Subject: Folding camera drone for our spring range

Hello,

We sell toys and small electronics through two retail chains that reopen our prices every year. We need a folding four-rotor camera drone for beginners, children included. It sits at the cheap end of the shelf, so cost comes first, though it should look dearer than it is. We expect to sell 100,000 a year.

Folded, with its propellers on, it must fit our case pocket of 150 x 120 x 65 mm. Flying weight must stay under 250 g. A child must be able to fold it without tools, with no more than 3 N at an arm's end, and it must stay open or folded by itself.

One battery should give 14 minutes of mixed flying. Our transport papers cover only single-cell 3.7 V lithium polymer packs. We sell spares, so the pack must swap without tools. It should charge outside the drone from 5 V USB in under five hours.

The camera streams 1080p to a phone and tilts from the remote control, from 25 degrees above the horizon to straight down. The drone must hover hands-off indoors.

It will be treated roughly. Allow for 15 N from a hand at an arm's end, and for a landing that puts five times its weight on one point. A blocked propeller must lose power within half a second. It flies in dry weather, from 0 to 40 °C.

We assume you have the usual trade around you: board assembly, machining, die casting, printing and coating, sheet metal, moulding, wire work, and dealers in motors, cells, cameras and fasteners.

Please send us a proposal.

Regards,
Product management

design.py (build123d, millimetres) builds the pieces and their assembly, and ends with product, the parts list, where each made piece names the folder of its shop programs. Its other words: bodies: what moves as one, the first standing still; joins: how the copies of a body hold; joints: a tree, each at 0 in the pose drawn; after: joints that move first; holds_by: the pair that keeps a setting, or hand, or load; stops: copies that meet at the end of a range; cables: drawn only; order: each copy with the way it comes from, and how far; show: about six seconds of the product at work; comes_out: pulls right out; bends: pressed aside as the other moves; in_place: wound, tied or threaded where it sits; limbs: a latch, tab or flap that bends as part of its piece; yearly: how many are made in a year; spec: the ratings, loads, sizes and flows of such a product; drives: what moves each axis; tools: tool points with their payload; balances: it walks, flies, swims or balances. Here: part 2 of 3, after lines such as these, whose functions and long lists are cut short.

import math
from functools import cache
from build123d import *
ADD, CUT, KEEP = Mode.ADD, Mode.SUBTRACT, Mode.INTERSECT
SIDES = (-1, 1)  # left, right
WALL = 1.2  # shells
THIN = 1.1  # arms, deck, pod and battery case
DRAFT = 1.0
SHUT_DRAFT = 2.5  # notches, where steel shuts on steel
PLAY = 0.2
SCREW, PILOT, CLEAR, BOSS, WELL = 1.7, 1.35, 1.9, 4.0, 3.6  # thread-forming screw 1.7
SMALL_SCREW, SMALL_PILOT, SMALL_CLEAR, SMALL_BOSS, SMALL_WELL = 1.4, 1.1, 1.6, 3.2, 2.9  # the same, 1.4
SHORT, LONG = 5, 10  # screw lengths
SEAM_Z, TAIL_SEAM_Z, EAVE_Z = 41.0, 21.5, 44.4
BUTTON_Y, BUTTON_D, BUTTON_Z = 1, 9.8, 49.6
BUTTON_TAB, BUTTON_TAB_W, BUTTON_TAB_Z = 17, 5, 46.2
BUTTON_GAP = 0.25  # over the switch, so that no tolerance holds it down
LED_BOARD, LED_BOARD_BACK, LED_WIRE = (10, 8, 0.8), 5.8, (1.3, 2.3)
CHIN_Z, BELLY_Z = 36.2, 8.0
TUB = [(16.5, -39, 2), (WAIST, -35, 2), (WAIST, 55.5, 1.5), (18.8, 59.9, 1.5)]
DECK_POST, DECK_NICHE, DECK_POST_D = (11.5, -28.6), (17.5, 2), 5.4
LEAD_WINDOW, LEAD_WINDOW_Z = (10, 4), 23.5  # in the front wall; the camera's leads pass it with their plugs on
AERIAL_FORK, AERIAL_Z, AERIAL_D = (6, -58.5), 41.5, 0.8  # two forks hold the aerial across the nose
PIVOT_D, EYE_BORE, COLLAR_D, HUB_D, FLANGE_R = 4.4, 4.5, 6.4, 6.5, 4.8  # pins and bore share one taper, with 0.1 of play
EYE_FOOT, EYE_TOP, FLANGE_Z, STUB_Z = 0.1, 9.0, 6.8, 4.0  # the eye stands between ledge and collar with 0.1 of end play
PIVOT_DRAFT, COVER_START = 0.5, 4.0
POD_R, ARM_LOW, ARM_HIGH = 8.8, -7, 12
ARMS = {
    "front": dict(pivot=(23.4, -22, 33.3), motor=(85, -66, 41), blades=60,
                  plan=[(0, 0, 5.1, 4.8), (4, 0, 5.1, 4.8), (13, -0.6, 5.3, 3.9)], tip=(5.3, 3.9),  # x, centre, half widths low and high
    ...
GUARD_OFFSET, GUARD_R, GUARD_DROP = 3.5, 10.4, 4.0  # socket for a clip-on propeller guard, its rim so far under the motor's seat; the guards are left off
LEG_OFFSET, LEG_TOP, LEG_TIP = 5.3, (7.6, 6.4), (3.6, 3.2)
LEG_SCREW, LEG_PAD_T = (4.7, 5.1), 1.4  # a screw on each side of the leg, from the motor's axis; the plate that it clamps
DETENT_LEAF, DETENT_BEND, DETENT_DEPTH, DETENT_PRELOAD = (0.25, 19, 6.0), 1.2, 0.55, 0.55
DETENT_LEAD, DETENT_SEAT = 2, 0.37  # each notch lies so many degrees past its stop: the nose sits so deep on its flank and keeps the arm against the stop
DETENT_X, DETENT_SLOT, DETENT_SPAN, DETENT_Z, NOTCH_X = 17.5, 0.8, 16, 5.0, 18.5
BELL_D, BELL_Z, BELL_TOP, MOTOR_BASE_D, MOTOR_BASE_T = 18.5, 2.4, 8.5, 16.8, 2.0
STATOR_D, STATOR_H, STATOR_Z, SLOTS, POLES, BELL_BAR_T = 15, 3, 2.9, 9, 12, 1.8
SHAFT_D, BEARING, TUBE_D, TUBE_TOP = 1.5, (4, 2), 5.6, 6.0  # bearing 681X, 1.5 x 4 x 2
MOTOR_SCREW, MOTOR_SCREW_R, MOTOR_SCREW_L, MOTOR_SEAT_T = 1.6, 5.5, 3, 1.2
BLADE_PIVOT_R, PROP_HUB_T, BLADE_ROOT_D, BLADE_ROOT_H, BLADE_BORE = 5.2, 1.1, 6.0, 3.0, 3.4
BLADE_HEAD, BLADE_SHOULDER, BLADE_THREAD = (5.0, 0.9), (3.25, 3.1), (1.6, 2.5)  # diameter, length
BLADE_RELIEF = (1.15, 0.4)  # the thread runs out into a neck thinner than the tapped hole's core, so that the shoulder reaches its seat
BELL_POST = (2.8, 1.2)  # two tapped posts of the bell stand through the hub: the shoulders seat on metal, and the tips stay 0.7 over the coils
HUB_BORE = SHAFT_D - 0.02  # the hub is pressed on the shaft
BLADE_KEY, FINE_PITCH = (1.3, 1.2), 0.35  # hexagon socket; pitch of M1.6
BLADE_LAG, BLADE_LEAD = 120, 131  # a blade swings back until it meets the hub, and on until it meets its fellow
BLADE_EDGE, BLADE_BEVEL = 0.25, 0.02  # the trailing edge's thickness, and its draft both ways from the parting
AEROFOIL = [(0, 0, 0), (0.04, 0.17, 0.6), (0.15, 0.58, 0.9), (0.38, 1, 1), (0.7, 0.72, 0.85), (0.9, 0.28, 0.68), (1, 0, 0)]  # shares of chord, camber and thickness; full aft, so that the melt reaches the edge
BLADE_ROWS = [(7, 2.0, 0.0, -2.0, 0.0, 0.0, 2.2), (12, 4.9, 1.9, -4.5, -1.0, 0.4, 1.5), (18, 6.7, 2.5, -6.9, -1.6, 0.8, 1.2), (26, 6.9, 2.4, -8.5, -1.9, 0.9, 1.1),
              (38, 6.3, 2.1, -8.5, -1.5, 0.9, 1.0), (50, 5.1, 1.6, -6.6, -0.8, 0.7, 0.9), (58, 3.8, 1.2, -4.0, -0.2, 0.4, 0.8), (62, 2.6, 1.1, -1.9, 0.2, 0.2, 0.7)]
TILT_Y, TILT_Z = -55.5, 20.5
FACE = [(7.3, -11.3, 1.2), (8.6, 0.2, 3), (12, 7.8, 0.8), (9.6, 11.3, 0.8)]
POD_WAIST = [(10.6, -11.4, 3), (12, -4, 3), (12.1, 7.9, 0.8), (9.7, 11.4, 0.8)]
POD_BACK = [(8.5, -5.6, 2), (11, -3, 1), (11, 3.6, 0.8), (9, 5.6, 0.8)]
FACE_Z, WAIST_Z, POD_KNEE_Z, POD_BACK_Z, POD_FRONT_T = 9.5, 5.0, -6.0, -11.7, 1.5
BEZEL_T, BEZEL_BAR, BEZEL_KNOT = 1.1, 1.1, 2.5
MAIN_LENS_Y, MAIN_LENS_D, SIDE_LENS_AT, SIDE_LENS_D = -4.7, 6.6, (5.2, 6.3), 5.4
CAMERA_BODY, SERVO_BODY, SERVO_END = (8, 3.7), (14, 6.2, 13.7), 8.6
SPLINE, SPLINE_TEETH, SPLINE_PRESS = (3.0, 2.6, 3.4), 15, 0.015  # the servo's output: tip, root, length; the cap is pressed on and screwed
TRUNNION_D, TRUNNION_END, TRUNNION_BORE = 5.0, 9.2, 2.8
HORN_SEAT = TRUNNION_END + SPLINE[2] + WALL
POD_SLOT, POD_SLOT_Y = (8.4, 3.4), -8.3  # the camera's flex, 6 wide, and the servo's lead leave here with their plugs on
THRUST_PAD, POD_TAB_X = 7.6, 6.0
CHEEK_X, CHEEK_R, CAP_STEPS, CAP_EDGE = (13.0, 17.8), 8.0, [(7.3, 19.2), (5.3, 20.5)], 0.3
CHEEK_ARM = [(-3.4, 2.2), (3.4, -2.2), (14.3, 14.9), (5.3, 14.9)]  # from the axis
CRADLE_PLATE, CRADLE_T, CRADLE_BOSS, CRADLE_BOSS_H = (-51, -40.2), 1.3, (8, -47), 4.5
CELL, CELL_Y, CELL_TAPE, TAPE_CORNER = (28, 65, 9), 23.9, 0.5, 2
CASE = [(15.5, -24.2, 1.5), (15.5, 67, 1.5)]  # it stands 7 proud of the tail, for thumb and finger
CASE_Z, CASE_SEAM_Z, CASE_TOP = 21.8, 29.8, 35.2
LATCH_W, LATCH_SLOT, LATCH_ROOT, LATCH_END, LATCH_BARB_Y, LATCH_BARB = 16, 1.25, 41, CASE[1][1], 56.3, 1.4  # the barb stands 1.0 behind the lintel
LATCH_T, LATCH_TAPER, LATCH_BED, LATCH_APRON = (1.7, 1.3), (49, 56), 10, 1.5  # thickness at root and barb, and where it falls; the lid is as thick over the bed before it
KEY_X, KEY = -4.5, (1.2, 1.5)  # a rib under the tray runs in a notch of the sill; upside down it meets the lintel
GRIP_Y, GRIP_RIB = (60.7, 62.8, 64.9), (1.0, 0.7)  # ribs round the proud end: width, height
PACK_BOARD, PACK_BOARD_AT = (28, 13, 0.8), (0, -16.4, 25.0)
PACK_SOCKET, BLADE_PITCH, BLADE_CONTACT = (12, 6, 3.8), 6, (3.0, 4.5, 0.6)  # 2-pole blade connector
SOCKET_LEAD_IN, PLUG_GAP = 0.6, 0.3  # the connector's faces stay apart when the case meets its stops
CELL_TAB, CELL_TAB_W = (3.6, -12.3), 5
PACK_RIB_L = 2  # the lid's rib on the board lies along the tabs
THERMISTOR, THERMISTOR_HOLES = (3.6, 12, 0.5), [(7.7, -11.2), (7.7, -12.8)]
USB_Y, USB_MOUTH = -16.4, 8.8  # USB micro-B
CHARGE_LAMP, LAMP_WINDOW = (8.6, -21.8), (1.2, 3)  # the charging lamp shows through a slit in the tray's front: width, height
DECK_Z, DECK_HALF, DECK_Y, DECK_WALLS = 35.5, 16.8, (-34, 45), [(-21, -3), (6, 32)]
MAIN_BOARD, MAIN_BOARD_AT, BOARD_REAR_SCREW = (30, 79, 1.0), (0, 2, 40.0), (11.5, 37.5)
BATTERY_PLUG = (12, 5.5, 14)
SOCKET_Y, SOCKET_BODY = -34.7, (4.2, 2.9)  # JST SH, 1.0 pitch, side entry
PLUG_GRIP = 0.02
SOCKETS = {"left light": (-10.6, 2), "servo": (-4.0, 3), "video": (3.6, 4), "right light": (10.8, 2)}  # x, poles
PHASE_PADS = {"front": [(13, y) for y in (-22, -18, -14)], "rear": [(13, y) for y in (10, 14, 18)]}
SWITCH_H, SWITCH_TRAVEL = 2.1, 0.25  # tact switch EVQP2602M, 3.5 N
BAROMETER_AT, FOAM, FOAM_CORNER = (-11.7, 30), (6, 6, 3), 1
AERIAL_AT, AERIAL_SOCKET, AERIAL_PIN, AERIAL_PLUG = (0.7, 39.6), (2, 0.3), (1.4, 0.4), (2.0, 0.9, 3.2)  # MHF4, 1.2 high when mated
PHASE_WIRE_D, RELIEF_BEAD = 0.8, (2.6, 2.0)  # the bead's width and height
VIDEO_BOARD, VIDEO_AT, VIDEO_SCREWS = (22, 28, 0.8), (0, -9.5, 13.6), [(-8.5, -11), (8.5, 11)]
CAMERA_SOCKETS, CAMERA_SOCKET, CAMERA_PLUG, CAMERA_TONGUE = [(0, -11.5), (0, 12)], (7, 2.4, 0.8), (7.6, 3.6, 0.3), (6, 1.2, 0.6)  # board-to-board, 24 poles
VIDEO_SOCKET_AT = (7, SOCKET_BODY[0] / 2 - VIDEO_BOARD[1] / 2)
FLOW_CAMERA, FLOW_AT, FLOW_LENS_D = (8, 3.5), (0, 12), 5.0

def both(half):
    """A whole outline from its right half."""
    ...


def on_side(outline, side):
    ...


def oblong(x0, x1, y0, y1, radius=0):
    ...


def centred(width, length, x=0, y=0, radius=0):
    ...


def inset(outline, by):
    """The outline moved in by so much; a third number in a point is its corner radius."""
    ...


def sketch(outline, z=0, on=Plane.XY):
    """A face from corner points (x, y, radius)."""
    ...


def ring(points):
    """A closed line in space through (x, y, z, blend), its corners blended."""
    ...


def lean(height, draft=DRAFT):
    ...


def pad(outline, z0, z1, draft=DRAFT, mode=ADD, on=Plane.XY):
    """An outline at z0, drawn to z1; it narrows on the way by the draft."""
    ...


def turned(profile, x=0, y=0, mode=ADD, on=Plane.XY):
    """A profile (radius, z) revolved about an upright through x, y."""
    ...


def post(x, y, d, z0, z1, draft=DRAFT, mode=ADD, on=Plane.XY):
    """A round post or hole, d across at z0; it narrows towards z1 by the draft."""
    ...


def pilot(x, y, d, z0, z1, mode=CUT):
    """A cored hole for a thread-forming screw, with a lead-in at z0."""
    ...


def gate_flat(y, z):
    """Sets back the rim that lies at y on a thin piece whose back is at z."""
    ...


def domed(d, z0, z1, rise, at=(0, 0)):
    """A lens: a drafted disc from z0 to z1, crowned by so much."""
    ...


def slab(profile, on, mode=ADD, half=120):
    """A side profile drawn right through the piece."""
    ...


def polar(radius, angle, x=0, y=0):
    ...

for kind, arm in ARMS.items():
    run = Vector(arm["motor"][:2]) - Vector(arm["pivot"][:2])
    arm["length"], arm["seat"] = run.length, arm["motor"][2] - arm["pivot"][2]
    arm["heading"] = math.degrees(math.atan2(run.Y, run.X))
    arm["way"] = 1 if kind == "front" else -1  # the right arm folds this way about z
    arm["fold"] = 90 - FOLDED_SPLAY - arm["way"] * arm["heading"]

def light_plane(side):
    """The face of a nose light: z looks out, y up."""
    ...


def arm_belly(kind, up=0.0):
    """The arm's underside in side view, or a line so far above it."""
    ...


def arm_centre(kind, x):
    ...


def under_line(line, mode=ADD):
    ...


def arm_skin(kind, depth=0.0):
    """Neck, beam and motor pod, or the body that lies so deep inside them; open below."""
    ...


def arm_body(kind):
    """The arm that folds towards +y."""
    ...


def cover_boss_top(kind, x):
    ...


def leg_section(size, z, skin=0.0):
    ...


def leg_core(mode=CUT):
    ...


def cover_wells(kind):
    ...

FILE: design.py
@cache
def arm_cover(kind):
    """The plate that closes the arm from below; the front one carries the leg."""
    arm = ARMS[kind]
    length, floor = arm["length"], arm["pod_floor"]
    with BuildPart() as cover:
        add(arm_skin(kind))
        under_line(arm_belly(kind, THIN), KEEP)
        under_line(arm_belly(kind), CUT)
        pad(oblong(-9, COVER_START, -9, 9), ARM_LOW, FLANGE_Z, 0, CUT)
        if kind == "front":
            turned([(0, floor + THIN), (GUARD_R + 0.05, floor + THIN), (GUARD_R + 0.05, floor), (GUARD_R - 0.5, floor + THIN - LEG_PAD_T), (0, floor + THIN - LEG_PAD_T)], length + GUARD_OFFSET)
            loft([leg_section(LEG_TOP, floor), leg_section(LEG_TIP, -arm["pivot"][2])], ruled=True)
            leg_core()
            for side in SIDES:
                post(length + LEG_SCREW[0], side * LEG_SCREW[1], SMALL_CLEAR, floor - 1, floor + THIN, 0, CUT)
        else:
            post(length + GUARD_OFFSET, 0, 2 * GUARD_R + 0.1, floor + THIN, floor)  # closes the guard's socket from below
        for angle in (-120, 120) if kind == "front" else (-120, -60, 60, 120):  # pegs that centre it in the pod
            post(*polar(POD_R - THIN - 0.65, angle, length), 1.3, floor + THIN, floor + THIN + 1.2, 0)
        for x in arm["screws"]:
            y, top = arm_centre(kind, x) - 0.3, cover_boss_top(kind, x)
            post(x, y, SMALL_WELL + 1.9, top - 2, top)
            post(x, y, SMALL_CLEAR, top - 4, top, 0, CUT)
        cover_wells(kind)
    return cover.part


def mirrored(part):
    with BuildPart() as other:
        add(part.mirror(Plane.XZ))
    return other.part


def make_front_arm_right():
    return arm_body("front")


def make_front_arm_left():
    return mirrored(arm_body("front"))


def make_rear_arm_left():
    return arm_body("rear")


def make_rear_arm_right():
    return mirrored(arm_body("rear"))


def make_front_cover_right():
    return arm_cover("front")


def make_front_cover_left():
    return mirrored(arm_cover("front"))


def make_rear_cover_left():
    return arm_cover("rear")


def make_rear_cover_right():
    return mirrored(arm_cover("rear"))


def detent_nose():
    """Half the width of the leaf's right-angled nose, from corner to corner of its middle line."""
    thick = DETENT_LEAF[0]
    tip = ARMS["front"]["pivot"][0] - FLANGE_R + DETENT_SEAT - (DETENT_X - DETENT_SLOT / 2)
    return tip - thick + (DETENT_BEND + thick / 2) * (math.sqrt(2) - 1)


def make_arm_detent():
    """A leaf spring, held at both ends; its back lies on x = 0. It is drawn as it sits; free, its nose is bent further by the preload."""
    (thick, length, high), nose = DETENT_LEAF, detent_nose()
    with BuildPart() as leaf:
        with BuildSketch():
            with BuildLine():
                FilletPolyline((thick / 2, -length / 2), (thick / 2, -nose), (thick / 2 + nose, 0), (thick / 2, nose), (thick / 2, length / 2), radius=DETENT_BEND + thick / 2)
            trace(line_width=thick)
        extrude(amount=high, dir=(0, 0, 1))
    return leaf.part


# ---------------------------------------------------------------- motors and propellers


def make_motor_base():
    with BuildPart() as base:
        with BuildSketch():
            Circle(MOTOR_BASE_D / 2)
            with PolarLocations(MOTOR_SCREW_R, 3, 60):
                RectangleRounded(2.6, 4.4, 1.0, mode=CUT)
            with PolarLocations(MOTOR_SCREW_R, 3):
                Circle(MOTOR_SCREW / 2, mode=CUT)
        extrude(amount=MOTOR_BASE_T)
        post(0, 0, TUBE_D, 0, TUBE_TOP, 0)
        post(0, 0, BEARING[0] - 0.8, 0, TUBE_TOP, 0, CUT)
        for z in (0, TUBE_TOP - BEARING[1]):
            post(0, 0, BEARING[0], z, z + BEARING[1], 0, CUT)
    return base.part


def make_motor_bearing():
    with BuildPart() as bearing:
        turned(oblong(SHAFT_D / 2 + 0.005, BEARING[0] / 2, 0, BEARING[1]))
    return bearing.part


@cache
def make_motor_stator():
    with BuildPart() as core:
        with BuildSketch(Plane.XY.offset(STATOR_Z)):
            Circle(STATOR_D / 2)
            Circle(STATOR_D / 2 - 0.6, mode=CUT)
            with PolarLocations(STATOR_D / 2, SLOTS, 180 / SLOTS):
                Rectangle(2, 1.1, mode=CUT)
            with PolarLocations(STATOR_D / 3, SLOTS):
                Rectangle(STATOR_D / 3 - 0.6, 1.2)
            Circle(TUBE_D / 2 + 0.6)
            Circle(TUBE_D / 2, mode=CUT)
        extrude(amount=STATOR_H)
    return core.part


def make_motor_winding():
    with BuildPart() as winding:
        with Locations((0, 0, STATOR_Z + STATOR_H / 2)), PolarLocations(STATOR_D / 3 + 0.3, SLOTS):
            Box(3.0, 2.5, STATOR_H + 1.2)
        fillet([e for e in winding.edges() if abs(e.length - 3.0) < 0.01], 0.55)
        turned([(3.5, STATOR_Z - 0.6), (4.2, STATOR_Z - 0.6), (4.2, STATOR_Z - 0.1), (3.5, STATOR_Z - 0.1)])  # the wires from coil to coil
        add(make_motor_stator(), mode=CUT)
    return winding.part


def make_motor_bell():
    outer, lid = BELL_D / 2, BELL_TOP - 1.0
    with BuildPart() as bell:
        turned([(outer - 0.7, BELL_Z), (outer, BELL_Z), (outer, BELL_TOP, 0.5), (outer - 1.6, BELL_TOP), (outer - 1.6, lid), (outer - 0.7, lid)])
        with Locations((0, 0, (BELL_Z + lid) / 2)), PolarLocations(STATOR_D / 2 + 0.7, POLES):
            Box(1.0, 3.2, lid - BELL_Z - 0.6)  # magnets
        pad(centred(BELL_D - 2, 1.3), lid, BELL_TOP, 0, on=Plane.XY.rotated((0, 0, 90)))  # spokes
        pad(centred(BELL_D - 2.4, 3.6), BELL_TOP - BELL_BAR_T, BELL_TOP, 0)
        post(0, 0, 5, TUBE_TOP + 0.5, BELL_TOP, 0)
        post(0, 0, 2.2, TUBE_TOP + 0.05, BELL_TOP, 0)
        turned([(0, -0.9), (SHAFT_D / 2, -0.9), (SHAFT_D / 2, -0.4), (0.55, -0.4), (0.55, -0.05), (SHAFT_D / 2, -0.05), (SHAFT_D / 2, BELL_TOP + PROP_HUB_T - 0.2),
                (SHAFT_D / 2 - 0.2, BELL_TOP + PROP_HUB_T), (0, BELL_TOP + PROP_HUB_T)])
        for side in SIDES:
            post(side * BLADE_PIVOT_R, 0, BELL_POST[0], BELL_TOP, BELL_TOP + BELL_POST[1], 0)
            post(side * BLADE_PIVOT_R, 0, BLADE_THREAD[0], BELL_TOP - BELL_BAR_T, BELL_TOP + BELL_POST[1], 0, CUT)
    return bell.part


def make_motor_clip():
    with BuildPart() as clip:
        turned([(0.55, -0.35), (1.5, -0.35), (1.5, -0.05), (0.55, -0.05)])
        pad(oblong(0, 2, -0.45, 0.45), -1, 0, 0, CUT)
    return clip.part


def make_propeller_hub():
    with BuildPart() as hub:
        with BuildSketch():
            SlotCenterToCenter(2 * BLADE_PIVOT_R, BLADE_ROOT_D - 0.4)
            Circle(HUB_BORE / 2, mode=CUT)
            with PolarLocations(BLADE_PIVOT_R, 2):
                Circle(BELL_POST[0] / 2 + 0.05, mode=CUT)
        extrude(amount=PROP_HUB_T)
        turned([(HUB_BORE / 2, PROP_HUB_T), (1.9, PROP_HUB_T), (1.8, PROP_HUB_T + 1.5), (HUB_BORE / 2, PROP_HUB_T + 1.5)])
    return hub.part


def camber_line(radius, lead_y, lead_z, trail_y, trail_z, camber, _):
    return [Vector(radius - BLADE_PIVOT_R, lead_y + (trail_y - lead_y) * s, lead_z + (trail_z - lead_z) * s + camber * rise) for s, rise, _ in AEROFOIL]


def blade_section(*row):
    """A round nose, and a back and belly that run out to a thin trailing edge."""
    line, thick, stations = camber_line(*row), row[-1], [math.sqrt(s) for s, _, _ in AEROFOIL]
    edge, edges = max(BLADE_EDGE, thick - 1.2), []
    for way in (1, -1):
        skin = [p + Vector(0, 0, way * thick * share / 2) for p, (_, _, share) in zip(line[:-1], AEROFOIL)] + [line[-1] + Vector(0, BLADE_BEVEL, way * edge / 2)]
        ways = [Vector(0, -0.1, way) * 1.7 * thick, (skin[-1] - skin[-2]) * (1.1 / (1 - stations[-2]))]
        edges += [Edge.make_spline(skin, ways, parameters=stations, scale=False), Edge.make_line(skin[-1], line[-1])]
    return Face(Wire(edges))


@cache
def make_blade_ccw():
    """Drawn from its pivot along x; the leading edge is at +y."""
    with BuildPart() as blade:
        loft([blade_section(*row) for row in BLADE_ROWS])
        for way in SIDES:
            post(0, 0, BLADE_ROOT_D, 0, way * BLADE_ROOT_H / 2)
        Cylinder(BLADE_BORE / 2, BLADE_ROOT_H, mode=CUT)
    return blade.part


def make_blade_cw():
    return mirrored(make_blade_ccw())


def make_blade_screw():
    """Shoulder screw M1.6, class 10.9; the origin is the shoulder's seat. Tightened to 0.1 N m it clamps with 300 N; a blade's pull of 25 N needs 90 N to keep the seat shut."""
    (head_d, head_h), (shoulder_d, shoulder_l), (thread_d, thread_l) = BLADE_HEAD, BLADE_SHOULDER, BLADE_THREAD
    (relief_d, relief_l), top = BLADE_RELIEF, shoulder_l + head_h
    with BuildPart() as screw:
        turned([(0, -thread_l), (thread_d / 2 - 0.2, -thread_l), (thread_d / 2, 0.2 - thread_l), (thread_d / 2, -relief_l), (relief_d / 2, -relief_l), (relief_d / 2, 0),
                (shoulder_d / 2, 0), (shoulder_d / 2, shoulder_l), (head_d / 2, shoulder_l), (head_d / 2, top, 0.3), (0, top)])
        with BuildSketch(Plane.XY.offset(top)):
            RegularPolygon(BLADE_KEY[0] / 2, 6, major_radius=False)
        extrude(amount=-BLADE_KEY[1], mode=CUT)
    return screw.part


# ---------------------------------------------------------------- camera

CHEEK_PLANE = Plane((0, TILT_Y, TILT_Z), x_dir=(0, 1, 0), z_dir=(1, 0, 0))  # across the tilt axis: x to the tail, y up


def cheek(side, x0, x1, skin=0.0, draft=DRAFT, mode=ADD):
    """The outline of a cheek and its arm, moved in by skin."""
    post(0, 0, 2 * (CHEEK_R - skin), side * x0, side * x1, draft, mode, CHEEK_PLANE)
    pad(inset(CHEEK_ARM, skin), side * x0, side * x1, draft, mode, CHEEK_PLANE)


def cheek_hollow(side, mode=CUT):
    cheek(side, CHEEK_X[0] + 1.2, CHEEK_X[1] + 1, THIN + 0.1, -DRAFT, mode)


def between_cheeks(mode=CUT):
    slab(both([(CHEEK_X[0] - 0.2, CHIN_Z), (CHEEK_X[0] + 0.35, 0)]), Plane.XZ, mode)


def make_camera_cradle():
    inner, outer = CHEEK_X
    with BuildPart() as cradle:
        for side in SIDES:
            cheek(side, inner - 0.3, outer)
            cheek_hollow(side)
            post(0, 0, TRUNNION_D + 0.1, side * (inner - 1), side * outer, 0, CUT, CHEEK_PLANE)
        between_cheeks()
        pad(oblong(-outer, outer, *CRADLE_PLATE, 0.6), CHIN_Z - CRADLE_T, CHIN_Z, 0)
        for side in SIDES:
            post(side * CRADLE_BOSS[0], CRADLE_BOSS[1], BOSS, CHIN_Z, CHIN_Z + CRADLE_BOSS_H)
            pilot(side * CRADLE_BOSS[0], CRADLE_BOSS[1], PILOT, CHIN_Z + CRADLE_BOSS_H, CHIN_Z - 0.2)
    return cradle.part


def cheek_cap(side):
    """The stepped cover of a cheek, with the trunnion that the pod turns on."""
    outer = CHEEK_X[1]
    (big, step), (small, face) = CAP_STEPS
    cheek(side, outer, outer - THIN, THIN + 0.15, 0)
    turned([(r, side * x) for r, x in ((0, outer), (big, outer), (big, step - CAP_EDGE), (big - CAP_EDGE, step), (small, step),
                                       (small, face - CAP_EDGE), (small - CAP_EDGE, face), (0, face))], on=CHEEK_PLANE)
    turned([(r, side * x) for r, x in ((0, outer - THIN), (big - 1.5, outer - THIN), (big - 1.6, step - THIN), (small - THIN, step - THIN), (small - THIN - 0.05, face - THIN), (0, face - THIN))], mode=CUT, on=CHEEK_PLANE)
    turned([(r, side * x) for r, x in ((0, face - THIN), (TRUNNION_D / 2 + 0.07, face - THIN), (TRUNNION_D / 2 - 0.03, TRUNNION_END + 0.3), (TRUNNION_D / 2 - 0.3, TRUNNION_END), (0, TRUNNION_END))], on=CHEEK_PLANE)


def spline_section(press=0.0):
    tip, root, _ = SPLINE
    return sketch([polar((tip if k % 2 else root) / 2 - press, k * 180 / SPLINE_TEETH) for k in range(2 * SPLINE_TEETH)])


def horn_well(mode=CUT):
    post(0, 0, SMALL_WELL, HORN_SEAT, CAP_STEPS[1][1], -0.5, mode, CHEEK_PLANE)


def make_drive_cheek_cap():
    with BuildPart() as cap:
        cheek_cap(1)
        extrude(CHEEK_PLANE.offset(TRUNNION_END) * spline_section(SPLINE_PRESS), SPLINE[2], dir=(1, 0, 0), mode=CUT)  # takes the servo's output
        post(0, 0, SPLINE[0] + 0.1, TRUNNION_END, TRUNNION_END + 0.3, 45, CUT, CHEEK_PLANE)
        post(0, 0, SMALL_CLEAR, TRUNNION_END, HORN_SEAT, 0, CUT, CHEEK_PLANE)
        horn_well()
    return cap.part


def make_idle_cheek_cap():
    with BuildPart() as cap:
        cheek_cap(-1)
        post(0, 0, TRUNNION_BORE, -TRUNNION_END, THIN - CAP_STEPS[1][1], 0.5, CUT, CHEEK_PLANE)
    return cap.part


@cache
def pod_skin(end, depth=0.0):
    """The pod's front (1) or rear (-1) body, or the body that lies so deep inside it."""
    waist, seam = inset(both(POD_WAIST), depth), inset(both(POD_WAIST), depth - lean(WAIST_Z))
    if end > 0:
        levels = [(seam, -depth), (waist, WAIST_Z - 0.3 * depth), (inset(both(FACE), 1.1 * depth), FACE_Z - (THIN + POD_FRONT_T) * depth / THIN)]
    else:
        levels = [(seam, depth), (inset(waist, 0.3), POD_KNEE_Z + 0.4 * depth), (inset(both(POD_BACK), depth), POD_BACK_Z + depth)]
    with BuildPart() as skin:
        for a, b in zip(levels, levels[1:]):
            add(Solid.make_loft([ring([(x, y, z, r * 0.4) for x, y, r in outline]) for outline, z in (a, b)], ruled=True))
    return skin.part


def trunnion_bores(mode=CUT):
    post(0, 0, TRUNNION_D + PLAY, -CHEEK_X[0] - 1, CHEEK_X[0] + 1, 0, mode, Plane.YZ)


def thrust_pads(end):
    """Halves of the two pads that keep the pod midway between the cheeks."""
    for side in SIDES:
        pad(oblong(side * (POD_WAIST[1][0] - 0.7), side * (CHEEK_X[0] - PLAY), -THRUST_PAD / 2, THRUST_PAD / 2), 0, end * THRUST_PAD / 2)


def make_pod_front():
    seat = FACE_Z - THIN
    wall = seat - POD_FRONT_T
    with BuildPart() as pod:
        add(pod_skin(1))
        add(pod_skin(1, THIN), mode=CUT)
        thrust_pads(1)
        trunnion_bores()
        pad(inset(both(FACE), THIN), seat, FACE_Z, 0, CUT)  # seat of the faceplate
        post(0, MAIN_LENS_Y, MAIN_LENS_D + PLAY, wall - 1, seat, 0, CUT)
        for side in SIDES:
            x, y = side * SIDE_LENS_AT[0], SIDE_LENS_AT[1]
            post(x, y, SMALL_BOSS, 0, wall + 0.2, -DRAFT)
            pilot(x, y, SMALL_PILOT, 0, 5)
            pad(centred(THIN, 4, side * (CAMERA_BODY[0] / 2 + 0.7), MAIN_LENS_Y), wall - 2.6, wall + 0.2, -DRAFT)  # ribs round the camera
        pad(centred(4, THIN, 0, MAIN_LENS_Y + CAMERA_BODY[0] / 2 + 0.7), SERVO_BODY[1] / 2 + 0.05, wall + 0.2, -DRAFT)  # this one also keeps the servo in
    return pod.part


def pod_wells(mode=CUT):
    for side in SIDES:
        post(side * SIDE_LENS_AT[0], SIDE_LENS_AT[1], SMALL_WELL, -WALL, POD_BACK_Z, -DRAFT, mode)


def make_pod_rear():
    length, thick, _ = SERVO_BODY
    with BuildPart() as fittings:
        for side in SIDES:
            post(side * SIDE_LENS_AT[0], SIDE_LENS_AT[1], SMALL_WELL + 2 * THIN, 0, POD_BACK_Z, -DRAFT)
            for x in (0 if side > 0 else -SIDE_LENS_AT[0], SIDE_LENS_AT[0]):  # ribs over and under the servo
                pad(oblong(x - THIN / 2, x + THIN / 2, side * (thick / 2 + 0.2), side * 13), -1, POD_BACK_Z, -0.7)
            pad(centred(3, 2 * THIN, side * POD_TAB_X, POD_WAIST[0][1] + THIN), 0, POD_BACK_Z, -DRAFT)
        for x0, x1 in ((SERVO_END - length - PLAY - THIN, SERVO_END - length - PLAY), (SERVO_END + PLAY, CHEEK_X[0])):  # and at its ends
            pad(oblong(x0, x1, -1.5, 1.5), -4, POD_BACK_Z, -0.7)
        add(pod_skin(-1, THIN / 2), mode=KEEP)
    with BuildPart() as pod:
        add(pod_skin(-1))
        add(pod_skin(-1, THIN), mode=CUT)
        add(fittings.part)
        thrust_pads(-1)
        trunnion_bores()
        pod_wells()
        pad(centred(*POD_SLOT, 0, POD_SLOT_Y, 0.6), POD_BACK_Z, 0, 0, CUT)
        for side in SIDES:
            post(side * SIDE_LENS_AT[0], SIDE_LENS_AT[1], SMALL_CLEAR, -2, 0, 0, CUT)
            pad(centred(3, THIN, side * POD_TAB_X, POD_WAIST[0][1] + 1.5 * THIN), 0, 1.2, 0)  # tabs that line up the front
    return pod.part


def make_camera_faceplate():
    with BuildPart() as plate:
        pad(inset(both(FACE), THIN + 0.1), FACE_Z - THIN, FACE_Z, 0)
        gate_flat(FACE[0][1] + THIN + 0.1, FACE_Z - THIN)
        with Locations((0, MAIN_LENS_Y, FACE_Z)):
            Hole(MAIN_LENS_D / 2 + 0.1)
        with Locations(*((side * SIDE_LENS_AT[0], SIDE_LENS_AT[1], FACE_Z) for side in SIDES)):
            Hole(SIDE_LENS_D / 2 + 0.1)
    return plate.part


def make_side_lens():
    """Smoked; no camera stands behind it."""
    with BuildPart() as lens:
        domed(SIDE_LENS_D, 0, THIN, 0.4)
        gate_flat(SIDE_LENS_D / 2, 0)
    return lens.part


def make_camera_bezel():
    """A bright frame of three lights."""
    with BuildPart() as bezel:
        with BuildSketch(Plane.XY.offset(FACE_Z)):
            add(sketch(inset(both(FACE), 0.2)))
            add(sketch(inset(both(FACE), 0.2 + BEZEL_BAR)), mode=CUT)
            add(sketch(oblong(-BEZEL_BAR / 2, BEZEL_BAR / 2, BEZEL_KNOT, FACE[3][1] - 0.5)))
            x, y, half = FACE[1][0] - 0.6, FACE[1][1], BEZEL_BAR / 2
            add(sketch(both([(0, BEZEL_KNOT - half), (x, y - half), (x, y + half), (0, BEZEL_KNOT + half)])))
        extrude(amount=BEZEL_T, dir=(0, 0, 1))
    return bezel.part


def make_front_camera():
    side, deep = CAMERA_BODY
    wall = FACE_Z - THIN - POD_FRONT_T
    with BuildPart() as camera:
        pad(centred(side, side, 0, MAIN_LENS_Y, 0.4), wall - deep, wall, 0)
        post(0, MAIN_LENS_Y, MAIN_LENS_D, wall, FACE_Z, 0)
        post(0, MAIN_LENS_Y, MAIN_LENS_D - 1.6, FACE_Z, FACE_Z - 0.7, 45, CUT)
        domed(MAIN_LENS_D / 2, FACE_Z - 1, FACE_Z - 0.6, 0.4, at=(0, MAIN_LENS_Y))
    return camera.part


def make_servo_case():
    length, thick, deep = SERVO_BODY
    with BuildPart() as case:
        pad([(-thick / 2, thick / 2, 1.5), (-thick / 2, thick / 2 - deep, 0.4), (thick / 2, thick / 2 - deep, 0.4), (thick / 2, thick / 2, 1.5)], SERVO_END - length, SERVO_END, 0, on=Plane.YZ)
        post(0, 0, SPLINE[0] + 0.1, SERVO_END - 3, SERVO_END, 0, CUT, Plane.YZ)
    return case.part


def make_servo_output():
    with BuildPart() as output:
        post(0, 0, SPLINE[0], SERVO_END - 2.95, TRUNNION_END - 0.1, 0, on=CHEEK_PLANE)
        extrude(CHEEK_PLANE.offset(TRUNNION_END - 0.1) * spline_section(), SPLINE[2] + 0.1, dir=(1, 0, 0))
        post(0, 0, SMALL_PILOT, TRUNNION_END + SPLINE[2], HORN_SEAT - SHORT - 0.8, 0, CUT, CHEEK_PLANE)
    return output.part


# ---------------------------------------------------------------- battery


def case_ports(mode=CUT):
    """Mouths of the power socket and the USB socket, and the charging lamp's window, in the tray's rim."""
    sill = PACK_BOARD_AT[2] + PACK_BOARD[2]
    pad(centred(PACK_SOCKET[0] + 0.3, 4, 0, CASE[0][1]), sill - 0.1, CASE_SEAM_Z + 1, -SHUT_DRAFT, mode)
    pad(centred(4, USB_MOUTH, CASE[0][0], USB_Y), sill - 0.5, CASE_SEAM_Z + 1, -SHUT_DRAFT, mode)
    pad(centred(LAMP_WINDOW[0], 4, CHARGE_LAMP[0], CASE[0][1]), CASE_SEAM_Z - LAMP_WINDOW[1], CASE_SEAM_Z + 1, -SHUT_DRAFT, mode)


def grip_ribs(z):
    """Upright ribs on the flanks of the case's proud end, from the seam to z."""
    for side in SIDES:
        for y in GRIP_Y:
            pad(on_side(oblong(CASE[0][0] - THIN / 2, CASE[0][0] + GRIP_RIB[1], y - GRIP_RIB[0] / 2, y + GRIP_RIB[0] / 2), side), CASE_SEAM_Z, z, 0.6)


def make_battery_tray():
    floor = CASE_Z + THIN
    with BuildPart() as tray:
        pad(both(CASE), CASE_SEAM_Z, CASE_Z)
        chamfer(tray.edges().group_by(Axis.Z)[0], 0.4)
        pad(inset(both(CASE), THIN), CASE_SEAM_Z, floor, mode=CUT)
        case_ports()
        pad(oblong(KEY_X - KEY[0] / 2, KEY_X + KEY[0] / 2, CASE[0][1] + 0.8, TUB[3][1] - 0.6), CASE_Z, CASE_Z - KEY[1])
        grip_ribs(CASE_Z + 1)
        for y in GRIP_Y:
            pad(centred(LATCH_W, GRIP_RIB[0], 0, y), CASE_Z, CASE_Z - GRIP_RIB[1], 10)
        x, y, z = PACK_BOARD_AT
        for side in SIDES:
            for end in SIDES:  # the board lies on these
                pad(centred(1.3, 3, side * (PACK_BOARD[0] / 2 + 0.1), y + end * (PACK_BOARD[1] / 2 - 2)), z, floor, -0.5)
            pad(centred(5, THIN, side * 3.5, y + PACK_BOARD[1] / 2 + 0.6), floor, z + PACK_BOARD[2])  # takes the push of the plug
    return tray.part


def make_battery_lid():
    ceiling, half = CASE_TOP - THIN, LATCH_W / 2
    with BuildPart() as lid:
        pad(both(CASE), CASE_SEAM_Z, CASE_TOP)
        chamfer(lid.edges().group_by(Axis.Z)[-1], 0.4)
        pad(inset(both(CASE), THIN), CASE_SEAM_Z, ceiling, mode=CUT)
        grip_ribs(CASE_TOP - 1)
        root, neck = (CASE_TOP - thick for thick in LATCH_T)
        slab([(LATCH_ROOT - LATCH_BED - 2, ceiling), (LATCH_ROOT - LATCH_BED, root), (LATCH_TAPER[0], root), (LATCH_TAPER[0] + 2, ceiling)], Plane.YZ, half=CASE[0][0] - THIN / 2)
        pad(oblong(-half - LATCH_SLOT, half + LATCH_SLOT, LATCH_ROOT, LATCH_END + 1), CASE_SEAM_Z, CASE_TOP, SHUT_DRAFT, CUT)
        # the latch: a tapered tongue with a barb, a ribbed thumb pad, and an apron that lands on the tray before the tongue is overbent
        end = LATCH_END
        slab([(LATCH_ROOT - 1, root), (LATCH_TAPER[0], root), (LATCH_TAPER[1], neck), (end - 1.15, neck), (end - 1.1, neck - LATCH_APRON), (end - 0.1, neck - LATCH_APRON),
              (end - 0.1, CASE_TOP), (LATCH_BARB_Y, CASE_TOP), (LATCH_BARB_Y, CASE_TOP + LATCH_BARB), (LATCH_BARB_Y - 0.6, CASE_TOP + LATCH_BARB),
              (LATCH_BARB_Y - 3.6, CASE_TOP), (LATCH_ROOT - 1, CASE_TOP)], Plane.YZ, half=half - 0.1)
        for y in GRIP_Y:
            pad(centred(LATCH_W - 2, GRIP_RIB[0], 0, y), CASE_TOP, CASE_TOP + GRIP_RIB[1], 10)
        x, y, z = PACK_BOARD_AT
        pad(centred(THIN, PACK_RIB_L, x, y + PACK_BOARD[1] / 2 - 0.7), z + PACK_BOARD[2], ceiling, -0.5)  # holds the board down, and stands between the cell's tabs
        for side in SIDES:  # tabs that line up the tray
            pad(centred(THIN, 1.6, side * (CASE[0][0] - 1.5 * THIN - 0.05), y + PACK_BOARD[1] / 2), CASE_SEAM_Z - 1.2, ceiling, -0.5)
            for tab_y in (CASE[0][1] + 1.5 * THIN + 0.05, end - 1.5 * THIN - 0.05):
                pad(centred(3, THIN, side * 12, tab_y), CASE_SEAM_Z - 1.2, ceiling, -0.5)
    return lid.part


def make_battery_cell():
    with BuildPart() as cell:
        Box(*CELL, align=(Align.CENTER, Align.CENTER, Align.MIN))
        fillet(cell.edges().filter_by(Axis.Y), 2.5)
        chamfer(cell.faces().sort_by(Axis.Y)[-1].edges(), 0.8)
    return cell.part


def make_cell_thermistor():
    with BuildPart() as film:
        pad(centred(*THERMISTOR[:2], radius=0.5), 0, THERMISTOR[2], 0)
    return film.part


def make_cell_tape():
    with BuildPart() as tape:
        with BuildSketch():
            RectangleRounded(CELL[0] - 8, CELL[1] - 15, TAPE_CORNER)
        extrude(amount=CELL_TAPE)
    return tape.part


def make_battery_socket():
    width, deep, high = PACK_SOCKET
    with BuildPart() as socket:
        pad(oblong(-width / 2, width / 2, 0, deep), 0, high, 0)
        with Locations((0, BLADE_CONTACT[1] / 2, high / 2)), GridLocations(BLADE_PITCH, 0, 2, 1):
            Box(BLADE_CONTACT[0] + 0.1, BLADE_CONTACT[1] + 1, BLADE_CONTACT[2] + 0.1, mode=CUT)
        for side in SIDES:
            mouth = centred(BLADE_CONTACT[0] + 0.1, BLADE_CONTACT[2] + 0.1, side * BLADE_PITCH / 2, high / 2)
            pad(mouth, -SOCKET_LEAD_IN, 0, -45, CUT, Plane.XZ)
    return socket.part


def make_battery_plug():
    """Hangs under the main board; the origin is on the board's underside."""
    width, deep, high = BATTERY_PLUG
    level = PACK_BOARD_AT[2] + PACK_BOARD[2] + PACK_SOCKET[2] / 2 - MAIN_BOARD_AT[2]
    with BuildPart() as plug:
        pad(centred(width, deep, radius=0.4), 0, -high, 0)
        with Locations((0, (deep + BLADE_CONTACT[1]) / 2, level)), GridLocations(BLADE_PITCH, 0, 2, 1):
            Box(*BLADE_CONTACT)
        chamfer(plug.edges().group_by(Axis.Y)[-1], 0.2)
    return plug.part


# ---------------------------------------------------------------- boards and small bought parts

MAIN_BOARD_HOLES = [(side * x, y - MAIN_BOARD_AT[1]) for x, y in (DECK_POST, BOARD_REAR_SCREW) for side in SIDES]
BOARD_CORNER, SMALL_BOARD_CORNER = 1.5, 0.5


def bare_board(size, holes=(), d=CLEAR):
    with BuildPart() as board:
        with BuildSketch():
            RectangleRounded(size[0], size[1], BOARD_CORNER if size[1] > 20 else SMALL_BOARD_CORNER)
            for at in holes:
                with Locations(at):
                    Circle(d / 2, mode=CUT)
        extrude(amount=size[2])
    return board.part


def make_main_board():
    return bare_board(MAIN_BOARD, MAIN_BOARD_HOLES)


def make_battery_board():
    return bare_board(PACK_BOARD)


def make_led_board():
    return bare_board(LED_BOARD)


def make_barometer_foam():
    with BuildPart() as foam:
        with BuildSketch():
            RectangleRounded(FOAM[0], FOAM[1], FOAM_CORNER)
        extrude(amount=FOAM[2])
    return foam.part


def make_wire_relief_bead():
    """Silicone laid over a motor's three solder joints, so that the wires bend above it."""
    (_, first), (_, second), (_, last) = PHASE_PADS["rear"]
    with BuildPart() as bead:
        with BuildSketch():
            SlotCenterToCenter(last - first, RELIEF_BEAD[0], rotation=90)
        extrude(amount=RELIEF_BEAD[1])
        chamfer(bead.edges().group_by(Axis.Z)[-1], 0.5)
        with Locations((0, 0, RELIEF_BEAD[1])), GridLocations(0, second - first, 1, 3):
            Hole(PHASE_WIRE_D / 2)
    return bead.part


def make_video_board():
    top, socket = VIDEO_BOARD[2], make_video_socket()
    with BuildPart() as module:
        add(bare_board(VIDEO_BOARD, VIDEO_SCREWS, SMALL_CLEAR))
        pad(centred(14, 12, -1.5, 1), top, top + 1.8, 0)  # shield over the processor and radio
        with Locations((*VIDEO_SOCKET_AT, top)):
            add(socket)  # for the lead from the main board
        for at in CAMERA_SOCKETS:  # they face up, to the open shell
            pad(centred(*CAMERA_SOCKET[:2], *at), top, top + CAMERA_SOCKET[2], 0)
            pad(centred(*CAMERA_TONGUE[:2], *at), top + CAMERA_SOCKET[2], top + CAMERA_SOCKET[2] - CAMERA_TONGUE[2], 0, CUT)
        post(-8, 11, 2, top, top + 1.3, 0)  # aerial socket
    return module.part


def make_camera_plug():
    with BuildPart() as plug:
        pad(centred(*CAMERA_PLUG[:2], radius=0.4), 0, CAMERA_PLUG[2], 0)
        pad(centred(CAMERA_TONGUE[0], CAMERA_TONGUE[1] + PLUG_GRIP), 0, -CAMERA_TONGUE[2], 0)
    return plug.part


def make_aerial_socket():
    side, high = AERIAL_SOCKET
    with BuildPart() as socket:
        pad(centred(side, side), 0, high, 0)
        post(0, 0, AERIAL_PIN[0], high, high + AERIAL_PIN[1], 0)
    return socket.part


def make_aerial_plug():
    """The origin is on the socket's shoulder; the ferrule points along x."""
    d, high, reach = AERIAL_PLUG
    with BuildPart() as plug:
        post(0, 0, d, 0, high, 0)
        pad(oblong(0, reach, -high / 2, high / 2), 0, high, 0)
        post(0, 0, AERIAL_PIN[0] - PLUG_GRIP, 0, AERIAL_PIN[1], 0, CUT)
    return plug.part

def make_flow_camera():
    side, deep = FLOW_CAMERA
    with BuildPart() as camera:
        pad(centred(side, side, radius=0.4), 0, deep, 0)
        turned([(0, 0), (FLOW_LENS_D / 2, 0), (FLOW_LENS_D / 2, -0.9), (1.6, -0.9), (0.8, -0.5), (0, -0.6)])
    return camera.part


def signal_socket(poles):
    deep, high = SOCKET_BODY
    with BuildPart() as socket:
        pad(centred(poles + 2, deep), 0, high, 0)
        pad(oblong(-poles / 2 - 0.5, poles / 2 + 0.5, -deep / 2, deep / 2 - 1.2), 0.5, high - 0.6, 0, CUT)
        pad(oblong(-0.3, 0.3, -deep / 2, deep / 2 - 1.2), high - 0.6, high - 0.3, 0, CUT)  # keyway
    return socket.part


def signal_plug(poles):
    deep, high = SOCKET_BODY
    with BuildPart() as plug:
        pad(oblong(-(poles + 1 + PLUG_GRIP) / 2, (poles + 1 + PLUG_GRIP) / 2, -deep / 2, deep / 2 - 1.2), 0.52, high - 0.62, 0)
        pad(oblong(-0.28, 0.28, -deep / 2, deep / 2 - 1.2), high - 0.62, high - 0.32, 0)
        pad(oblong(-poles / 2 - 1, poles / 2 + 1, -deep / 2 - 1.8, -deep / 2), 0.1, high - 0.1, 0)
    return plug.part


def make_light_socket():
    return signal_socket(2)


def make_light_plug():
    return signal_plug(2)


def make_servo_socket():
    return signal_socket(3)


def make_servo_plug():
    return signal_plug(3)


def make_video_socket():
    return signal_socket(4)


def make_video_plug():
    return signal_plug(4)


def pan_screw(d, length, head_d, head_h, point):
    with BuildPart() as screw:
        turned([(0, -length), (d / 2 - point / 2, -length), (d / 2, point - length), (d / 2, 0), (head_d / 2, 0), (head_d / 2, head_h * 0.55), (head_d * 0.34, head_h), (0, head_h)])
        with Locations((0, 0, head_h)), PolarLocations(0, 2, 0, 180):
            Box(head_d / 2, 0.35, head_h, mode=CUT)
    return screw.part


def make_short_screw():
    return pan_screw(SCREW, SHORT, 3.2, 1.4, 1.36)


def make_long_screw():
    return pan_screw(SCREW, LONG, 3.2, 1.4, 1.36)


def make_small_screw():
    return pan_screw(SMALL_SCREW, SHORT, 2.7, 1.15, 1.1)


def make_motor_screw():
    return pan_screw(MOTOR_SCREW, MOTOR_SCREW_L, 3.2, 1.3, 0.2)


# ---------------------------------------------------------------- places

CORNERS = [(kind, side) for kind in ARMS for side in SIDES]  # motors 1 to 4
SIDE_NAME = {-1: "left", 1: "right"}
FLIP = Rot(180, 0, 0)
POD = Pos(0, TILT_Y, TILT_Z) * Rot(90, 0, 0)
BOARD_TOP = MAIN_BOARD_AT[2] + MAIN_BOARD[2]
BLADE_Z = BELL_TOP + PROP_HUB_T + (BLADE_ROOT_H + PLAY) / 2
CELL_TOP = CASE_Z + THIN + CELL_TAPE + CELL[2]
THERMISTOR_AT = (THERMISTOR_HOLES[0][0], CELL_Y - CELL[1] / 2 + THERMISTOR[1] / 2 + 1, CELL_TOP)


def hand(kind, side):
    """1 where the arm folds anticlockwise, seen from above; its rotor turns the other way."""
    return side * ARMS[kind]["way"]


def arm_place(kind, side):
    (x, y, z), heading = ARMS[kind]["pivot"], ARMS[kind]["heading"]
    return Pos(side * x, y, z) * Rot(0, 0, 90 - side * (90 - heading))


def motor_place(kind, side):
    return arm_place(kind, side) * Pos(ARMS[kind]["length"], 0, ARMS[kind]["seat"])


def rotor_place(kind, side):
    return Pos(motor_place(kind, side).position) * Rot(0, 0, 90 - side * (90 - ARMS[kind]["blades"]))


def blade_places(kind, side, z=BLADE_Z):
    return [rotor_place(kind, side) * Rot(0, 0, turn) * Pos(BLADE_PIVOT_R, 0, z) for turn in (0, 180)]


def socket_place(name):
    return Pos(SOCKETS[name][0], SOCKET_Y, BOARD_TOP)


def on_video_board(at, up=0.0):
    return Pos(VIDEO_AT) * Pos(*at, VIDEO_BOARD[2] + up)


def led_place(side):
    return light_plane(side).location * Pos(0, CHIN_Z + WALL + LED_BOARD[1] / 2 - SEAM_Z, -LED_BOARD_BACK)


def xyz(place, *point):
    return [round(v, 3) for v in (place * Pos(*(point or (0, 0, 0)))).position]


# ---------------------------------------------------------------- cables
# Supply: the cell gives 3.7 V, 5.5 A in hover and 17 A at full throttle, through its protection board and the blade connector (20 A) to the main board.
#   The drives' current limits keep the draw under 19 A; the protection trips from 26 A at the worst.
#   It charges out of the craft, from USB at 0.54 A, in about four hours; the charger's thermistor lies on the cell.
#   CELL 3.7 V: only the power button, the regulator and the main switch. The button turns both on and the flight controller holds them; off, or in reset, nothing else is live.
#   VBAT 3.7 V, behind the main switch: four three-phase bridges, each with its own controller, shunt and amplifier; three wires of AWG 26 in thin FEP run to each motor.
#     A motor has 0.27 ohm and draws 4 A at full speed. Its controller limits it to 4.5 A pulse by pulse, and stops a rotor that stays blocked for 0.2 s.
#     A rotor lifts 0.42 N at 6,600 rpm (hover) and 0.96 N at 10,000 rpm.
#     Video board 0.5 A by the video lead; tilt servo 0.3 A by the servo lead, with its pulse.
#   LIGHTS 3.7 V, behind a switch of their own: two nose lights, 20 mA each, which blink for pairing, calibration and a low cell.
#   3.3 V, 0.05 A, from the regulator: flight controller, inertial sensor, barometer and radio.
#   The front camera and the downward camera hang on the video board. The stop command comes by radio and turns all bridges off; holding the button opens the main switch.
# The two aerials end free, as aerials do. The radio's is a coaxial lead whose last 31 mm are bare; they lie across the nose, 20 mm from the main board and 45 from the cell.


def way(place, x, y, z):
    return [round(b - a, 4) for a, b in zip(xyz(place), xyz(place, x, y, z))]


def phase_wire(kind, side, k):
    arm, place, flip, body = ARMS[kind], arm_place(kind, side), hand(kind, side), f"{kind} {SIDE_NAME[side]} arm"
    tier, inward = 0.85 * k, 180 - arm["way"] * arm["heading"]

    def on(holder, x, y, z, dx, dy, dz):
        return [holder, xyz(place, x, flip * y, z), way(place, dx, flip * dy, dz)]

    def round_hub(holder, angle):
        return on(holder, *polar(HUB_D / 2 + 0.9, angle), 2.4 + tier, *polar(1, angle + 90), 0)

    start = arm["length"] - MOTOR_SCREW_R + 0.4
    points = [on(body, start, k - 1, arm["seat"] + STATOR_Z - 0.6, 0, 0, -1), on(body, start, k - 1, arm["seat"] - 0.6, -0.1, 0, -1)]
    points += [on(body, x, arm_centre(kind, x) + 1.9, cover_boss_top(kind, x) + 0.6 + tier, -1, 0, 0) for x in arm["screws"][::-1]]
    points += [on(body, x, 1.6, 2.4 + tier, -1, 0, 0) for x in (arm["belly"][1][0], 8)]  # over the cover's knee and through the neck
    points += [round_hub(body, 60), round_hub(body, 95), round_hub("frame", inward - 55)]
    x, y = PHASE_PADS[kind][k]
    if kind == "front":
        under = arm["pivot"][1] + 2 * k
        rise = (MAIN_BOARD[0] / 2 + 0.55, under - 3.5)
        rest = [((DETENT_X, under, DECK_Z + 1.8), (-1, -0.9, 0))]
    else:
        rise = (MAIN_BOARD[0] / 2 + 1.2, y - 4)
        rest = [((14.2, 38, 14.7 + tier), (0, -1, 0)), ((17.8, y + 3, 17 + tier), (0.15, -1, 0.3)), ((17.7, rise[1], 26), (0, 0, 1)), ((17.7, rise[1], DECK_Z), (0, 0, 1))]
    across, foot = (x - rise[0], y - rise[1]), BOARD_TOP + RELIEF_BEAD[1]
    rest += [((*rise, BOARD_TOP), (0, 0, 1)), ((*rise, foot), (0, 0, 1)), ((x - across[0] / 2, y - across[1] / 2, round(foot + math.hypot(*across) / 2, 2)), (*across, 0)),
             ((x, y, foot), (0, 0, -1)), ((x, y, BOARD_TOP), (0, 0, -1))]
    points += [["frame", [side * p[0], *p[1:]], [side * d[0], *d[1:]]] for p, d in rest]
    return {"d": PHASE_WIRE_D, "finish": ("red", "black", "yellow")[k] + " plastic", "through": points}


def plug_tail(name, shift=0.0):
    return [SOCKETS[name][0] + shift, SOCKET_Y - SOCKET_BODY[0] / 2 - 1.8, BOARD_TOP + SOCKET_BODY[1] / 2]


def light_wire(side, pole):
    """Red runs from pin 1, the socket's left one, to the board's plus."""
    place = led_place(side)
    return {"d": 0.6, "finish": ("red" if pole > 0 else "black") + " pvc", "through": [
        ["frame", plug_tail(f"{SIDE_NAME[side]} light", -pole / 2), [0, -1, 0]], ["frame", xyz(place, -pole * LED_WIRE[0], LED_WIRE[1], -3), way(place, 0, 0, 1)], ["frame", xyz(place, -pole * LED_WIRE[0], LED_WIRE[1], 0), way(place, 0, 0, 1)]]}


def pod_lead(inside, x, rest, d, finish):
    """Out of the slot in the pod's back, and in a loop that serves the whole tilt to the window in the shell."""
    wall = TUB[0][1]
    in_pod = [*inside, ((x, POD_SLOT_Y + 0.4, POD_KNEE_Z), (0, -0.1, -1)), ((x, POD_SLOT_Y - 0.2, POD_BACK_Z + 1.5), (0, -0.1, -1))]
    loop = [([x, wall - 1.4, 16], [0, 0.1, 1]), ([x, wall + 1, LEAD_WINDOW_Z], [0, 1, 0.2]), *rest]
    return {"d": d, "finish": finish, "through": [*(["camera pod", xyz(POD, *at), way(POD, *heading)] for at, heading in in_pod), *(["frame", *step] for step in loop)]}


def camera_plug_tail(n, end):
    return xyz(on_video_board(CAMERA_SOCKETS[n], CAMERA_SOCKET[2]), 0, end * CAMERA_PLUG[1] / 2, CAMERA_PLUG[2] / 2)


def radio_aerial():
    (x, y), (fork_x, fork_y) = AERIAL_AT, AERIAL_FORK
    steps = [([x + AERIAL_PLUG[2], y, BOARD_TOP + AERIAL_SOCKET[1] + AERIAL_PLUG[1] / 2], [1, 0, 0]), ([8, 35, 42.4], [0, -1, 0.1]), ([4, 10, 43.4], [0, -1, 0]), ([4, -15, 43.6], [0, -1, 0]),
             ([7.5, -35, 44.8], [0.1, -1, 0]), ([11.5, -53, 43], [0, -1, -0.3]), *(([at, fork_y, AERIAL_Z], [-1, 0, 0]) for at in (fork_x, -fork_x, -13))]
    return {"d": AERIAL_D, "finish": "white pvc", "through": [["frame", *step] for step in steps]}


def thermistor_lead(k):
    x, y, z = THERMISTOR_AT
    return {"d": 0.3, "finish": "black pvc", "through": [["battery", [x + k - 0.5, y - THERMISTOR[1] / 2, z + THERMISTOR[2] / 2], [0, -1, 0]],
                                                         ["battery", [*THERMISTOR_HOLES[k], PACK_BOARD_AT[2] + PACK_BOARD[2]], [0, 0, -1]]]}


def cables():
    video_tail = xyz(on_video_board(VIDEO_SOCKET_AT), 0, -SOCKET_BODY[0] / 2 - 1.8, SOCKET_BODY[1] / 2)
    video_z = VIDEO_AT[2] + VIDEO_BOARD[2] + 1.4
    servo_x, video_x, pack_top = SOCKETS["servo"][0], SOCKETS["video"][0], PACK_BOARD_AT[2] + PACK_BOARD[2]
    return [
        *(phase_wire(kind, side, k) for kind, side in CORNERS for k in range(3)),
        *(light_wire(side, pole) for side in SIDES for pole in SIDES),
        pod_lead([((SERVO_END - SERVO_BODY[0], 0, 0.5), (-1, 0, 0)), ((-8.4, -3.4, 0.8), (0, -1, 0)), ((-5.4, -7, 0), (1, -0.3, -0.4))], -3.4,
                 [([servo_x, -35.3, 27], [0, 0, 1]), ([servo_x, -35.3, 34.6], [0, 0, 1]), ([servo_x, -38.6, 38.1], [0, -1, 0]), ([servo_x, -41.6, 40.3], [0, 0, 1]), (plug_tail("servo"), [0, 1, 0])], 0.8, "orange pvc"),
        pod_lead([((0.8, MAIN_LENS_Y - 2.5, FACE_Z - THIN - POD_FRONT_T - CAMERA_BODY[1]), (0, 0, -1))], 0.8,
                 [([0.6, -35, 20], [0, 0.1, -1]), ([0.4, -31, 12], [0, 1, 0]), (camera_plug_tail(0, -1), [0, 1, 0])], 0.2, "orange plastic"),
        {"d": 0.6, "finish": "grey pvc", "through": [["frame", plug_tail("video"), [0, -1, 0]], ["frame", [video_x, -41.6, 40.4], [0, 0, -1]], ["frame", [video_x, -38.6, 38.3], [0, 1, 0]],
                                                     ["frame", [video_x, -35.3, 34], [0, 0, -1]], ["frame", [5.5, -34, 21], [0.1, 0.3, -1]], ["frame", video_tail, [0, 1, 0]]]},
        {"d": 0.2, "finish": "orange plastic", "through": [["frame", [0, FLOW_AT[1] - 2, BELLY_Z + WALL + FLOW_CAMERA[1]], [0, 0, 1]], ["frame", camera_plug_tail(1, 1), [0, -1, 0]]]},
        {"d": 0.8, "finish": "grey pvc", "through": [["frame", [-8, VIDEO_AT[1] + 11, video_z - 0.1], [0, 1, 0.3]], ["frame", [-11, 14, 13], [0, 1, -0.3]], ["frame", [-11, 34, BELLY_Z + WALL + 0.4], [0, 1, 0]]]},  # Wi-Fi aerial
        radio_aerial(), thermistor_lead(0), thermistor_lead(1),
        *({"d": 0.3, "finish": "nickel", "through": [["battery", [side * CELL_TAB[0], CELL_Y - CELL[1] / 2, 28.5], [0, -1, 0]], ["battery", [side * CELL_TAB[0], CELL_TAB[1], pack_top], [0, 0, -1]]]} for side in SIDES),  # the cell's flat tabs
    ]


# ---------------------------------------------------------------- the product

MOTOR = "brushless outrunner motor 1503, 3800 KV, 3.7 V, shaft 1.5, bell with two M1.6 posts for folding blades"
SERVO = "micro servo 2 g with potentiometer and plastic gears, 3.7 V, 0.02 N m, 160 degrees"
BLADE_SCREWS, MOTOR_SCREWS = "Blade screw, thread lock", "Motor screw, locking patch"  # liquid lock would crack the arms' ABS
GREY, ARM_GREY, BLACK = "#5b5b5e plastic", "#3e3e41 plastic", "#151517 plastic"
UP, DOWN = [0, 0, 1], [0, 0, -1]


def made(name, material, finish, **more):
    return {name: {"folder": name.split(",")[0].lower().replace(" ", "_"), "material": material, "finish": finish, **more}}


def bought(name, what, material, finish, grams, **more):
    return {name: {"bought": what, "material": material, "finish": finish, "grams": grams, **more}}


def tapped(d, places, z0, z1):
    return [{"male": False, "d": d, "pitch": FINE_PITCH, "from": [*at, z0], "to": [*at, z1]} for at in places]


def copies(name, *numbers):
    return [f"{name}-{n}" for n in numbers]


def put(what, way_in=None, travel=0):
    what = [what] if isinstance(what, str) else what
    return {"put": what, "from": way_in, "travel": travel} if way_in else {"put": what}


def corner_name(n):
    kind, side = CORNERS[n - 1]
    return f"{kind} {SIDE_NAME[side]}"


def arm_copy(n, what="arm"):
    kind, side = CORNERS[n - 1]
    return f"{kind.title()} {what} {SIDE_NAME[side]}-1"


def blade_copies(n):
    spin = -hand(*CORNERS[n - 1])
    before = 2 * sum(-hand(*corner) == spin for corner in CORNERS[:n - 1])
    return copies("Blade CCW" if spin > 0 else "Blade CW", before + 1, before + 2)


def threes(name, n):
    return copies(name, *range(3 * n - 2, 3 * n + 1))


def cover_screws(n):
    return threes("Small screw", n) + (copies("Small screw", 15 + 2 * n, 16 + 2 * n) if CORNERS[n - 1][0] == "front" else [])


def motor_fixed(n):
    return [f"Motor base-{n}", f"Motor stator-{n}", f"Motor winding-{n}", *copies("Motor bearing", 2 * n - 1, 2 * n)]


def stowed(n):
    """Both blades laid back along their arm."""
    kind, side = CORNERS[n - 1]
    arm, name = ARMS[kind], corner_name(n)
    return {f"{name} rotor": round(side * (arm["heading"] + 90 + arm["way"] * 14 - arm["blades"])), f"{name} blade A": 90 * side, f"{name} blade B": -90 * side}


def folded(*numbers):
    return {f"{corner_name(n)} fold": round(ARMS[CORNERS[n - 1][0]]["fold"], 1) for n in numbers}


def corner_joints(n):
    (kind, side), name = CORNERS[n - 1], corner_name(n)
    swing = [-BLADE_LEAD, BLADE_LAG] if hand(kind, side) > 0 else [-BLADE_LAG, BLADE_LEAD]
    first = {**stowed(n), **(stowed(n + 2) | folded(n + 2) if kind == "front" else {})}
    return [
        {"name": f"{name} fold", "type": "hinge", "on": "frame", "moves": f"{name} arm", "at": xyz(arm_place(kind, side), 0, 0, EYE_TOP / 2), "axis": [0, 0, hand(kind, side)],
         "range": [0, *folded(n).values()], "after": first, "holds_by": [f"Arm detent-{n}", arm_copy(n)]},
        {"name": f"{name} rotor", "type": "hinge", "on": f"{name} arm", "moves": f"{name} rotor", "at": xyz(motor_place(kind, side), 0, 0, TUBE_TOP / 2), "axis": UP},
        *({"name": f"{name} blade {letter}", "type": "hinge", "on": f"{name} rotor", "moves": f"{name} blade {letter}", "at": xyz(place), "axis": UP, "range": swing, "holds_by": "load"}
          for letter, place in zip("AB", blade_places(kind, side))),
    ]


def arm_steps(n):
    return {"group": corner_name(n), "steps": [
        put(arm_copy(n)), put([*motor_fixed(n), f"Motor bell-{n}", f"Motor clip-{n}"], UP, 15), put(threes(MOTOR_SCREWS, n), DOWN, 45),
        put(arm_copy(n, "cover"), DOWN, 15), put(cover_screws(n), DOWN, 40)]}


NUMBERS = range(1, len(CORNERS) + 1)
TO_TAIL, TO_NOSE = [0, 1, 0], [0, -1, 0]
LATCH_HINGE, BUTTON_HINGE = LATCH_ROOT + 2, BUTTON_Y - BUTTON_TAB + 4
LATCH_TURN = round(math.degrees(math.asin(LATCH_BARB / (LATCH_BARB_Y - LATCH_HINGE))), 1)  # sinks the barb to the lid's face
BUTTON_TURN = round(math.degrees(math.asin((BUTTON_GAP + SWITCH_TRAVEL + 0.1) / (BUTTON_Y - BUTTON_HINGE))), 1)  # closes the switch with 0.1 to spare
SPIN = 1800

if __name__ == "__main__":
    short_screw, long_screw, small_screw, motor_screw = make_short_screw(), make_long_screw(), make_small_screw(), make_motor_screw()
    motor_base, motor_stator, motor_winding, motor_bearing = make_motor_base(), make_motor_stator(), make_motor_winding(), make_motor_bearing()
    motor_bell, motor_clip, propeller_hub, blade_screw = make_motor_bell(), make_motor_clip(), make_propeller_hub(), make_blade_screw()
